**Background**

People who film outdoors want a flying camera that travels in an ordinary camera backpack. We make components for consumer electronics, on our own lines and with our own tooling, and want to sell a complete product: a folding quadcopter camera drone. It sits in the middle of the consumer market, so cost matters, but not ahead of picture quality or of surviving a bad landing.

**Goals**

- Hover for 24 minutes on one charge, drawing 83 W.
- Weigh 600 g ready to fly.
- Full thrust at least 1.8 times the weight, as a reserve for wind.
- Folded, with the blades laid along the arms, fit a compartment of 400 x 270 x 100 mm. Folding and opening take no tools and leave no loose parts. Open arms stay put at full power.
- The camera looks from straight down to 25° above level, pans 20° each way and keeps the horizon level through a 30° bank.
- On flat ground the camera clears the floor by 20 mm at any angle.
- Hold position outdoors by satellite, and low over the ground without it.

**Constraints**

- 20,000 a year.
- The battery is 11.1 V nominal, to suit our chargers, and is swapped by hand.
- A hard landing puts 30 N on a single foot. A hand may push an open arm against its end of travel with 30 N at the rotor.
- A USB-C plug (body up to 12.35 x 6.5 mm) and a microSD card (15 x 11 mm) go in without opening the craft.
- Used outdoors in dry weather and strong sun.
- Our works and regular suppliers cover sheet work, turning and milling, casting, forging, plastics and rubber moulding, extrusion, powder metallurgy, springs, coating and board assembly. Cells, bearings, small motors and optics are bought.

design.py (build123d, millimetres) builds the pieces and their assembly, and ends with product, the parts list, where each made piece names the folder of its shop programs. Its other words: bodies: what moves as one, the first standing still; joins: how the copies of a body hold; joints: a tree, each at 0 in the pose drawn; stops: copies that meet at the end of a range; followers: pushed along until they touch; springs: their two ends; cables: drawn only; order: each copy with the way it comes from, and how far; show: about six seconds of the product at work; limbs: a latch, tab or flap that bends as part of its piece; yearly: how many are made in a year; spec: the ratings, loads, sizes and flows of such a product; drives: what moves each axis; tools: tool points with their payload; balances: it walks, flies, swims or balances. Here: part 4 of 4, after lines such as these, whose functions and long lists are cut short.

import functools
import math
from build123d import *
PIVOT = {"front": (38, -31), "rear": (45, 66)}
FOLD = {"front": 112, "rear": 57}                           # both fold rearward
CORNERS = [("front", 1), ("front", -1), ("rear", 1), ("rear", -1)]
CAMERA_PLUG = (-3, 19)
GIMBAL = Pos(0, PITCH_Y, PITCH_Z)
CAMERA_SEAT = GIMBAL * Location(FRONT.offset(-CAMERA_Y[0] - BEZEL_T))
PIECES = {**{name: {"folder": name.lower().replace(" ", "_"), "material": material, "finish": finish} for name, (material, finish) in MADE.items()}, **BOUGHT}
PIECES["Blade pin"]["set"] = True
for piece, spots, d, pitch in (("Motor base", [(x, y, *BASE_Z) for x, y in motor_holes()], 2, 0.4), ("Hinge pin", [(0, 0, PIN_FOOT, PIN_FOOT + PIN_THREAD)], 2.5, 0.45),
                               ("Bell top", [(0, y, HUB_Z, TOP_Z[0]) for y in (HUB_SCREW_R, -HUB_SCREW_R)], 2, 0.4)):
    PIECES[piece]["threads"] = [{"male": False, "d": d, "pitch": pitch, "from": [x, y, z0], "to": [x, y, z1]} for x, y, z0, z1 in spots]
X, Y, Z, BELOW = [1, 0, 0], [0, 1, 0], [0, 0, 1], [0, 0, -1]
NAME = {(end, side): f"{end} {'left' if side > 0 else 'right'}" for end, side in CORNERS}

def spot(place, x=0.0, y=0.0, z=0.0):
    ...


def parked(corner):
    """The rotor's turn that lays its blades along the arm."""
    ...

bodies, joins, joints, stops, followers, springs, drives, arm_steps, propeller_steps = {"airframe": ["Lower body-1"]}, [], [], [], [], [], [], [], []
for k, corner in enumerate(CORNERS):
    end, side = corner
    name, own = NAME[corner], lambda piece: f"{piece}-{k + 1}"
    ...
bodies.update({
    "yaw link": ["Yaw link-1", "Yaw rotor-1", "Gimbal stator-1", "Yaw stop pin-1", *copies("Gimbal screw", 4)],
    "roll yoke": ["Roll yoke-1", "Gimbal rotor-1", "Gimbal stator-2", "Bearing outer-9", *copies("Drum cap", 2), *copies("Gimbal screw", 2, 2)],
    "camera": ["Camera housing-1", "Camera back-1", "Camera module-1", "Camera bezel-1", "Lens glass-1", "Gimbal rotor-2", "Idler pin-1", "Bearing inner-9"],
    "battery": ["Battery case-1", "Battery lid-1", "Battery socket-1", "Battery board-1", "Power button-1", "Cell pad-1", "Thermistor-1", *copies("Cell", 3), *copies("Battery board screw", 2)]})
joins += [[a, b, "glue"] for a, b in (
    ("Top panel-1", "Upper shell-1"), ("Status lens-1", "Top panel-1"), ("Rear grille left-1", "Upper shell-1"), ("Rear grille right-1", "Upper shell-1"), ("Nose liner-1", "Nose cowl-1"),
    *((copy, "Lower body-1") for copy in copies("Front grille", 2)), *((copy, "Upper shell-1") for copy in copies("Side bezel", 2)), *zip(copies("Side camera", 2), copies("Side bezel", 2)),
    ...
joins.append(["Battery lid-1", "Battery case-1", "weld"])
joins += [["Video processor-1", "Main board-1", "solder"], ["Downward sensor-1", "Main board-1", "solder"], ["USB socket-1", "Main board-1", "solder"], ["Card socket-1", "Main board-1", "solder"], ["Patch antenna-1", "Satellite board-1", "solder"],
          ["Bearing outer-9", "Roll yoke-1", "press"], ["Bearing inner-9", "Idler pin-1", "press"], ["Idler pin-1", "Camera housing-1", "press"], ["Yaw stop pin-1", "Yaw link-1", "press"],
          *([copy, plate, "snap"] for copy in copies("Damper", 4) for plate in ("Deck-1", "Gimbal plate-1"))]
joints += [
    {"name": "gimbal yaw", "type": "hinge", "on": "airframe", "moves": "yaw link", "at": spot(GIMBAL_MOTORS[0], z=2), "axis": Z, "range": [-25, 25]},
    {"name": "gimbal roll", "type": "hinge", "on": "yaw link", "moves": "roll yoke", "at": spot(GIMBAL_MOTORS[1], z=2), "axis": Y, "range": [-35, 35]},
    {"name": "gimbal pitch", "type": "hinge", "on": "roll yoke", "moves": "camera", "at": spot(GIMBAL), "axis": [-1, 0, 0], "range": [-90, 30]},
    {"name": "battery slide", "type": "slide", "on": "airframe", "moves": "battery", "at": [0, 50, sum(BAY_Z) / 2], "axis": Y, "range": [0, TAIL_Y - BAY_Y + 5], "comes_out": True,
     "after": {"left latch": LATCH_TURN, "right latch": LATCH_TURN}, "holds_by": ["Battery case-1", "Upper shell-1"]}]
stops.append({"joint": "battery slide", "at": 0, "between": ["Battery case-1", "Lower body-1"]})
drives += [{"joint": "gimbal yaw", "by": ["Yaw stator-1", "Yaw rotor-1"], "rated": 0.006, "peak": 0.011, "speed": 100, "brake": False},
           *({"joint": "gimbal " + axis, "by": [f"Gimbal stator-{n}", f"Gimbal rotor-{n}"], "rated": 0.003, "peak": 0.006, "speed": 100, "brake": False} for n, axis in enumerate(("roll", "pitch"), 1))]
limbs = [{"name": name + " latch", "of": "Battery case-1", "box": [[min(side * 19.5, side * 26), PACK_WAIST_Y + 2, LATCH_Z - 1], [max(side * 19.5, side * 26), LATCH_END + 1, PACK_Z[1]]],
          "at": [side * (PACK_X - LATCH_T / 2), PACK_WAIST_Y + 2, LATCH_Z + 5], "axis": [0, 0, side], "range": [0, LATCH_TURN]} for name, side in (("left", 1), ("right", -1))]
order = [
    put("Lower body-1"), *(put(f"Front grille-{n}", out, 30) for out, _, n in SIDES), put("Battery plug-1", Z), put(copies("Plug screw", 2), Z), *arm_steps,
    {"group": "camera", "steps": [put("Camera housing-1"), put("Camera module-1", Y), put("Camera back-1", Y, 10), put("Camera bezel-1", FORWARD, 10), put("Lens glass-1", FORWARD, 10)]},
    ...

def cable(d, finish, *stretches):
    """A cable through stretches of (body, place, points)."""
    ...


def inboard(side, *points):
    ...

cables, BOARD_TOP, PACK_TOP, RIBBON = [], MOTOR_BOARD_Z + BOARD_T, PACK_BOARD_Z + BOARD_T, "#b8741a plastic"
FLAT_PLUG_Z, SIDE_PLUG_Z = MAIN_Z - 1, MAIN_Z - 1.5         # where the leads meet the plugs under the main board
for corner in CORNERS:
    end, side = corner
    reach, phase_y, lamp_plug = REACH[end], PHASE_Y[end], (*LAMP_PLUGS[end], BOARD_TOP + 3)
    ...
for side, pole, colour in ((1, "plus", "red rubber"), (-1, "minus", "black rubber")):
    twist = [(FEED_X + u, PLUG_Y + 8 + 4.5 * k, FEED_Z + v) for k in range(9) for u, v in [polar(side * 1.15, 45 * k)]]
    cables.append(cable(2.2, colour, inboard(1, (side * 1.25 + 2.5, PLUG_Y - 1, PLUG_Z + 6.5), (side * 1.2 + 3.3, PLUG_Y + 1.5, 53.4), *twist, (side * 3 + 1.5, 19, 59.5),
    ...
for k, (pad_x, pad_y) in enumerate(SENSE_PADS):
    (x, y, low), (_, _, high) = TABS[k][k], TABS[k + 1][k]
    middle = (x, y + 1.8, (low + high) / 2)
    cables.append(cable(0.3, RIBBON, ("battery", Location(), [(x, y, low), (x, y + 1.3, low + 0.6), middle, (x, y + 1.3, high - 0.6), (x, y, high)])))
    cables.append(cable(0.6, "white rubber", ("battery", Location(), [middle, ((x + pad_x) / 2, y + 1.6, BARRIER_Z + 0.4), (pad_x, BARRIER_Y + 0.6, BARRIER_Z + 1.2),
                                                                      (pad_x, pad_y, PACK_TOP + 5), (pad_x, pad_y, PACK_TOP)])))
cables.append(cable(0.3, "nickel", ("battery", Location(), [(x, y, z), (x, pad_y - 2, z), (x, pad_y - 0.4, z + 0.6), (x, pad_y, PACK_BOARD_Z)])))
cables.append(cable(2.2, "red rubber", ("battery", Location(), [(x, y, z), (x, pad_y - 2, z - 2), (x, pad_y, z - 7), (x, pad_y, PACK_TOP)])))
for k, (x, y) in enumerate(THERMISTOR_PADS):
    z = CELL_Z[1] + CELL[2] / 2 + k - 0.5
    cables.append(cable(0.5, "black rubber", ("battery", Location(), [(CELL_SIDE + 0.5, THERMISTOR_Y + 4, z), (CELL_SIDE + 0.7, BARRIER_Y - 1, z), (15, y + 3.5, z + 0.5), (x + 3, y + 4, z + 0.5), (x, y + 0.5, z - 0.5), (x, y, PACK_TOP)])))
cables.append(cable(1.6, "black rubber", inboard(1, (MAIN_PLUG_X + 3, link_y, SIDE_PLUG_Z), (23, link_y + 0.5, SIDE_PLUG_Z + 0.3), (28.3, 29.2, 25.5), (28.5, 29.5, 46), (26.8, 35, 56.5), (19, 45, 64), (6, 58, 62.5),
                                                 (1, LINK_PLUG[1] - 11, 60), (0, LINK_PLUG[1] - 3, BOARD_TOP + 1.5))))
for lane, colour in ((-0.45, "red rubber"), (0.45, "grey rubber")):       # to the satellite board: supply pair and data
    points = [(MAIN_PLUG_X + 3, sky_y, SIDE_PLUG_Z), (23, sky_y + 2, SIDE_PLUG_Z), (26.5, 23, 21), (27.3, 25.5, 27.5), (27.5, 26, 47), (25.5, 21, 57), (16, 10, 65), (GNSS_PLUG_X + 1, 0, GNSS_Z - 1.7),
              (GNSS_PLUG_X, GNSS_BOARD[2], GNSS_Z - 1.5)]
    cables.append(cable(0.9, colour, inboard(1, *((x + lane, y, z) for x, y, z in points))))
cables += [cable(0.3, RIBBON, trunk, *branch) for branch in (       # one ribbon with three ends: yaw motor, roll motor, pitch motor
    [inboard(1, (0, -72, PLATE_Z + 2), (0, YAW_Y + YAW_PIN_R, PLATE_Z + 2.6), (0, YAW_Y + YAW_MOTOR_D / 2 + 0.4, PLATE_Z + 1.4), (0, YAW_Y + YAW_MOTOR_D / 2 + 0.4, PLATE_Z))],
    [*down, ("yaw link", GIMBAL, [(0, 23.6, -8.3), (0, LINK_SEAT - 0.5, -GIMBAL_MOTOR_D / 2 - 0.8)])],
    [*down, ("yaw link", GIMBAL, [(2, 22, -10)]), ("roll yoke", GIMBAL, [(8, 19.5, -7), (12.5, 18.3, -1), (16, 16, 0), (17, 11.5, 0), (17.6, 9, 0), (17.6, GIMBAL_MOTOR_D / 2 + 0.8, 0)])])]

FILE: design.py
cables.append(cable(1.1, "black rubber",                    # the camera's bundle twists in the idler pin, and loops past roll and yaw
                    inboard(-1, (-CAMERA_PLUG[0] + 3.5, CAMERA_PLUG[1], FLAT_PLUG_Z - 0.2), (14, 19.5, 19.6), (22, 21.5, 19.6), (26.3, 25, 25), (26.3, 25, 48), (24, 17, 57.5), (13, 5, 58.5), (5, -6, 61),
                            (4, -25, 60.5), (4, -52, 60.5), (4, -65, 61.5), (4.5, -72, 58)),
                    ("yaw link", GIMBAL, [(-6, 34, 3), (-9, 28, -3)]),
                    ("roll yoke", GIMBAL, [(-14, 21, -1.5), (-18.5, 14, 0), (-20.3, 8, 0), (-20.3, 3.4, 0), (-19.3, 1, 0), (-16.9, 0, 0), (-13, 0, 0)]),
                    ("camera", GIMBAL, [(-10.2, 0, 0), (-8, 0.8, 0), (-7, 1.6, 0)])))
SPINS = lambda turns: {NAME[corner] + " spin": 360 * turns for corner in CORNERS}
PARKED = {NAME[c] + " spin": 360 * 6 + parked(c) for c in CORNERS}
FOLDED = lambda end, share: {NAME[end, side] + " fold": share * FOLD[end] for side in (1, -1)}
show = [{"light": True, "seconds": 0.2},
        {"move": {**SPINS(2), "gimbal pitch": -90}, "seconds": 1.1, "steady": True},
        {"move": {**SPINS(4), "gimbal pitch": 20, "gimbal yaw": 25}, "seconds": 1.1, "steady": True},
        {"move": {**SPINS(5), "gimbal pitch": 0, "gimbal yaw": -10, "gimbal roll": 20}, "seconds": 0.7, "steady": True},
        {"move": {**PARKED, "gimbal yaw": 0, "gimbal roll": 0}, "seconds": 0.9},
        {"move": FOLDED("rear", 1), "seconds": 0.8}, {"move": FOLDED("front", 1), "seconds": 1.2}]
product = {
    "name": "Folding camera quadcopter", "yearly": 20000, "pieces": PIECES, "bodies": bodies, "joins": joins, "joints": joints, "stops": stops, "followers": followers,
    "springs": springs, "limbs": limbs, "drives": drives, "cables": cables, "order": order, "balances": True,
    "tools": [{"on": "Camera housing-1", "at": spot(CAMERA_SEAT), "payload_kg": 0}],
    "show": show,
    "spec": {"grams": 600, "volts": 11.1, "watts": 83, "run_hours": 0.4,
             "loads": [*({"on": f"Foot pad-{k + 1}", "newtons": 30, "way": Z} for k in (0, 2)),     # a hard landing on one leg
                       *({"joint": NAME[end, 1] + " fold", "newtons": 30} for end in PIVOT)]}}     # a hand against the stop
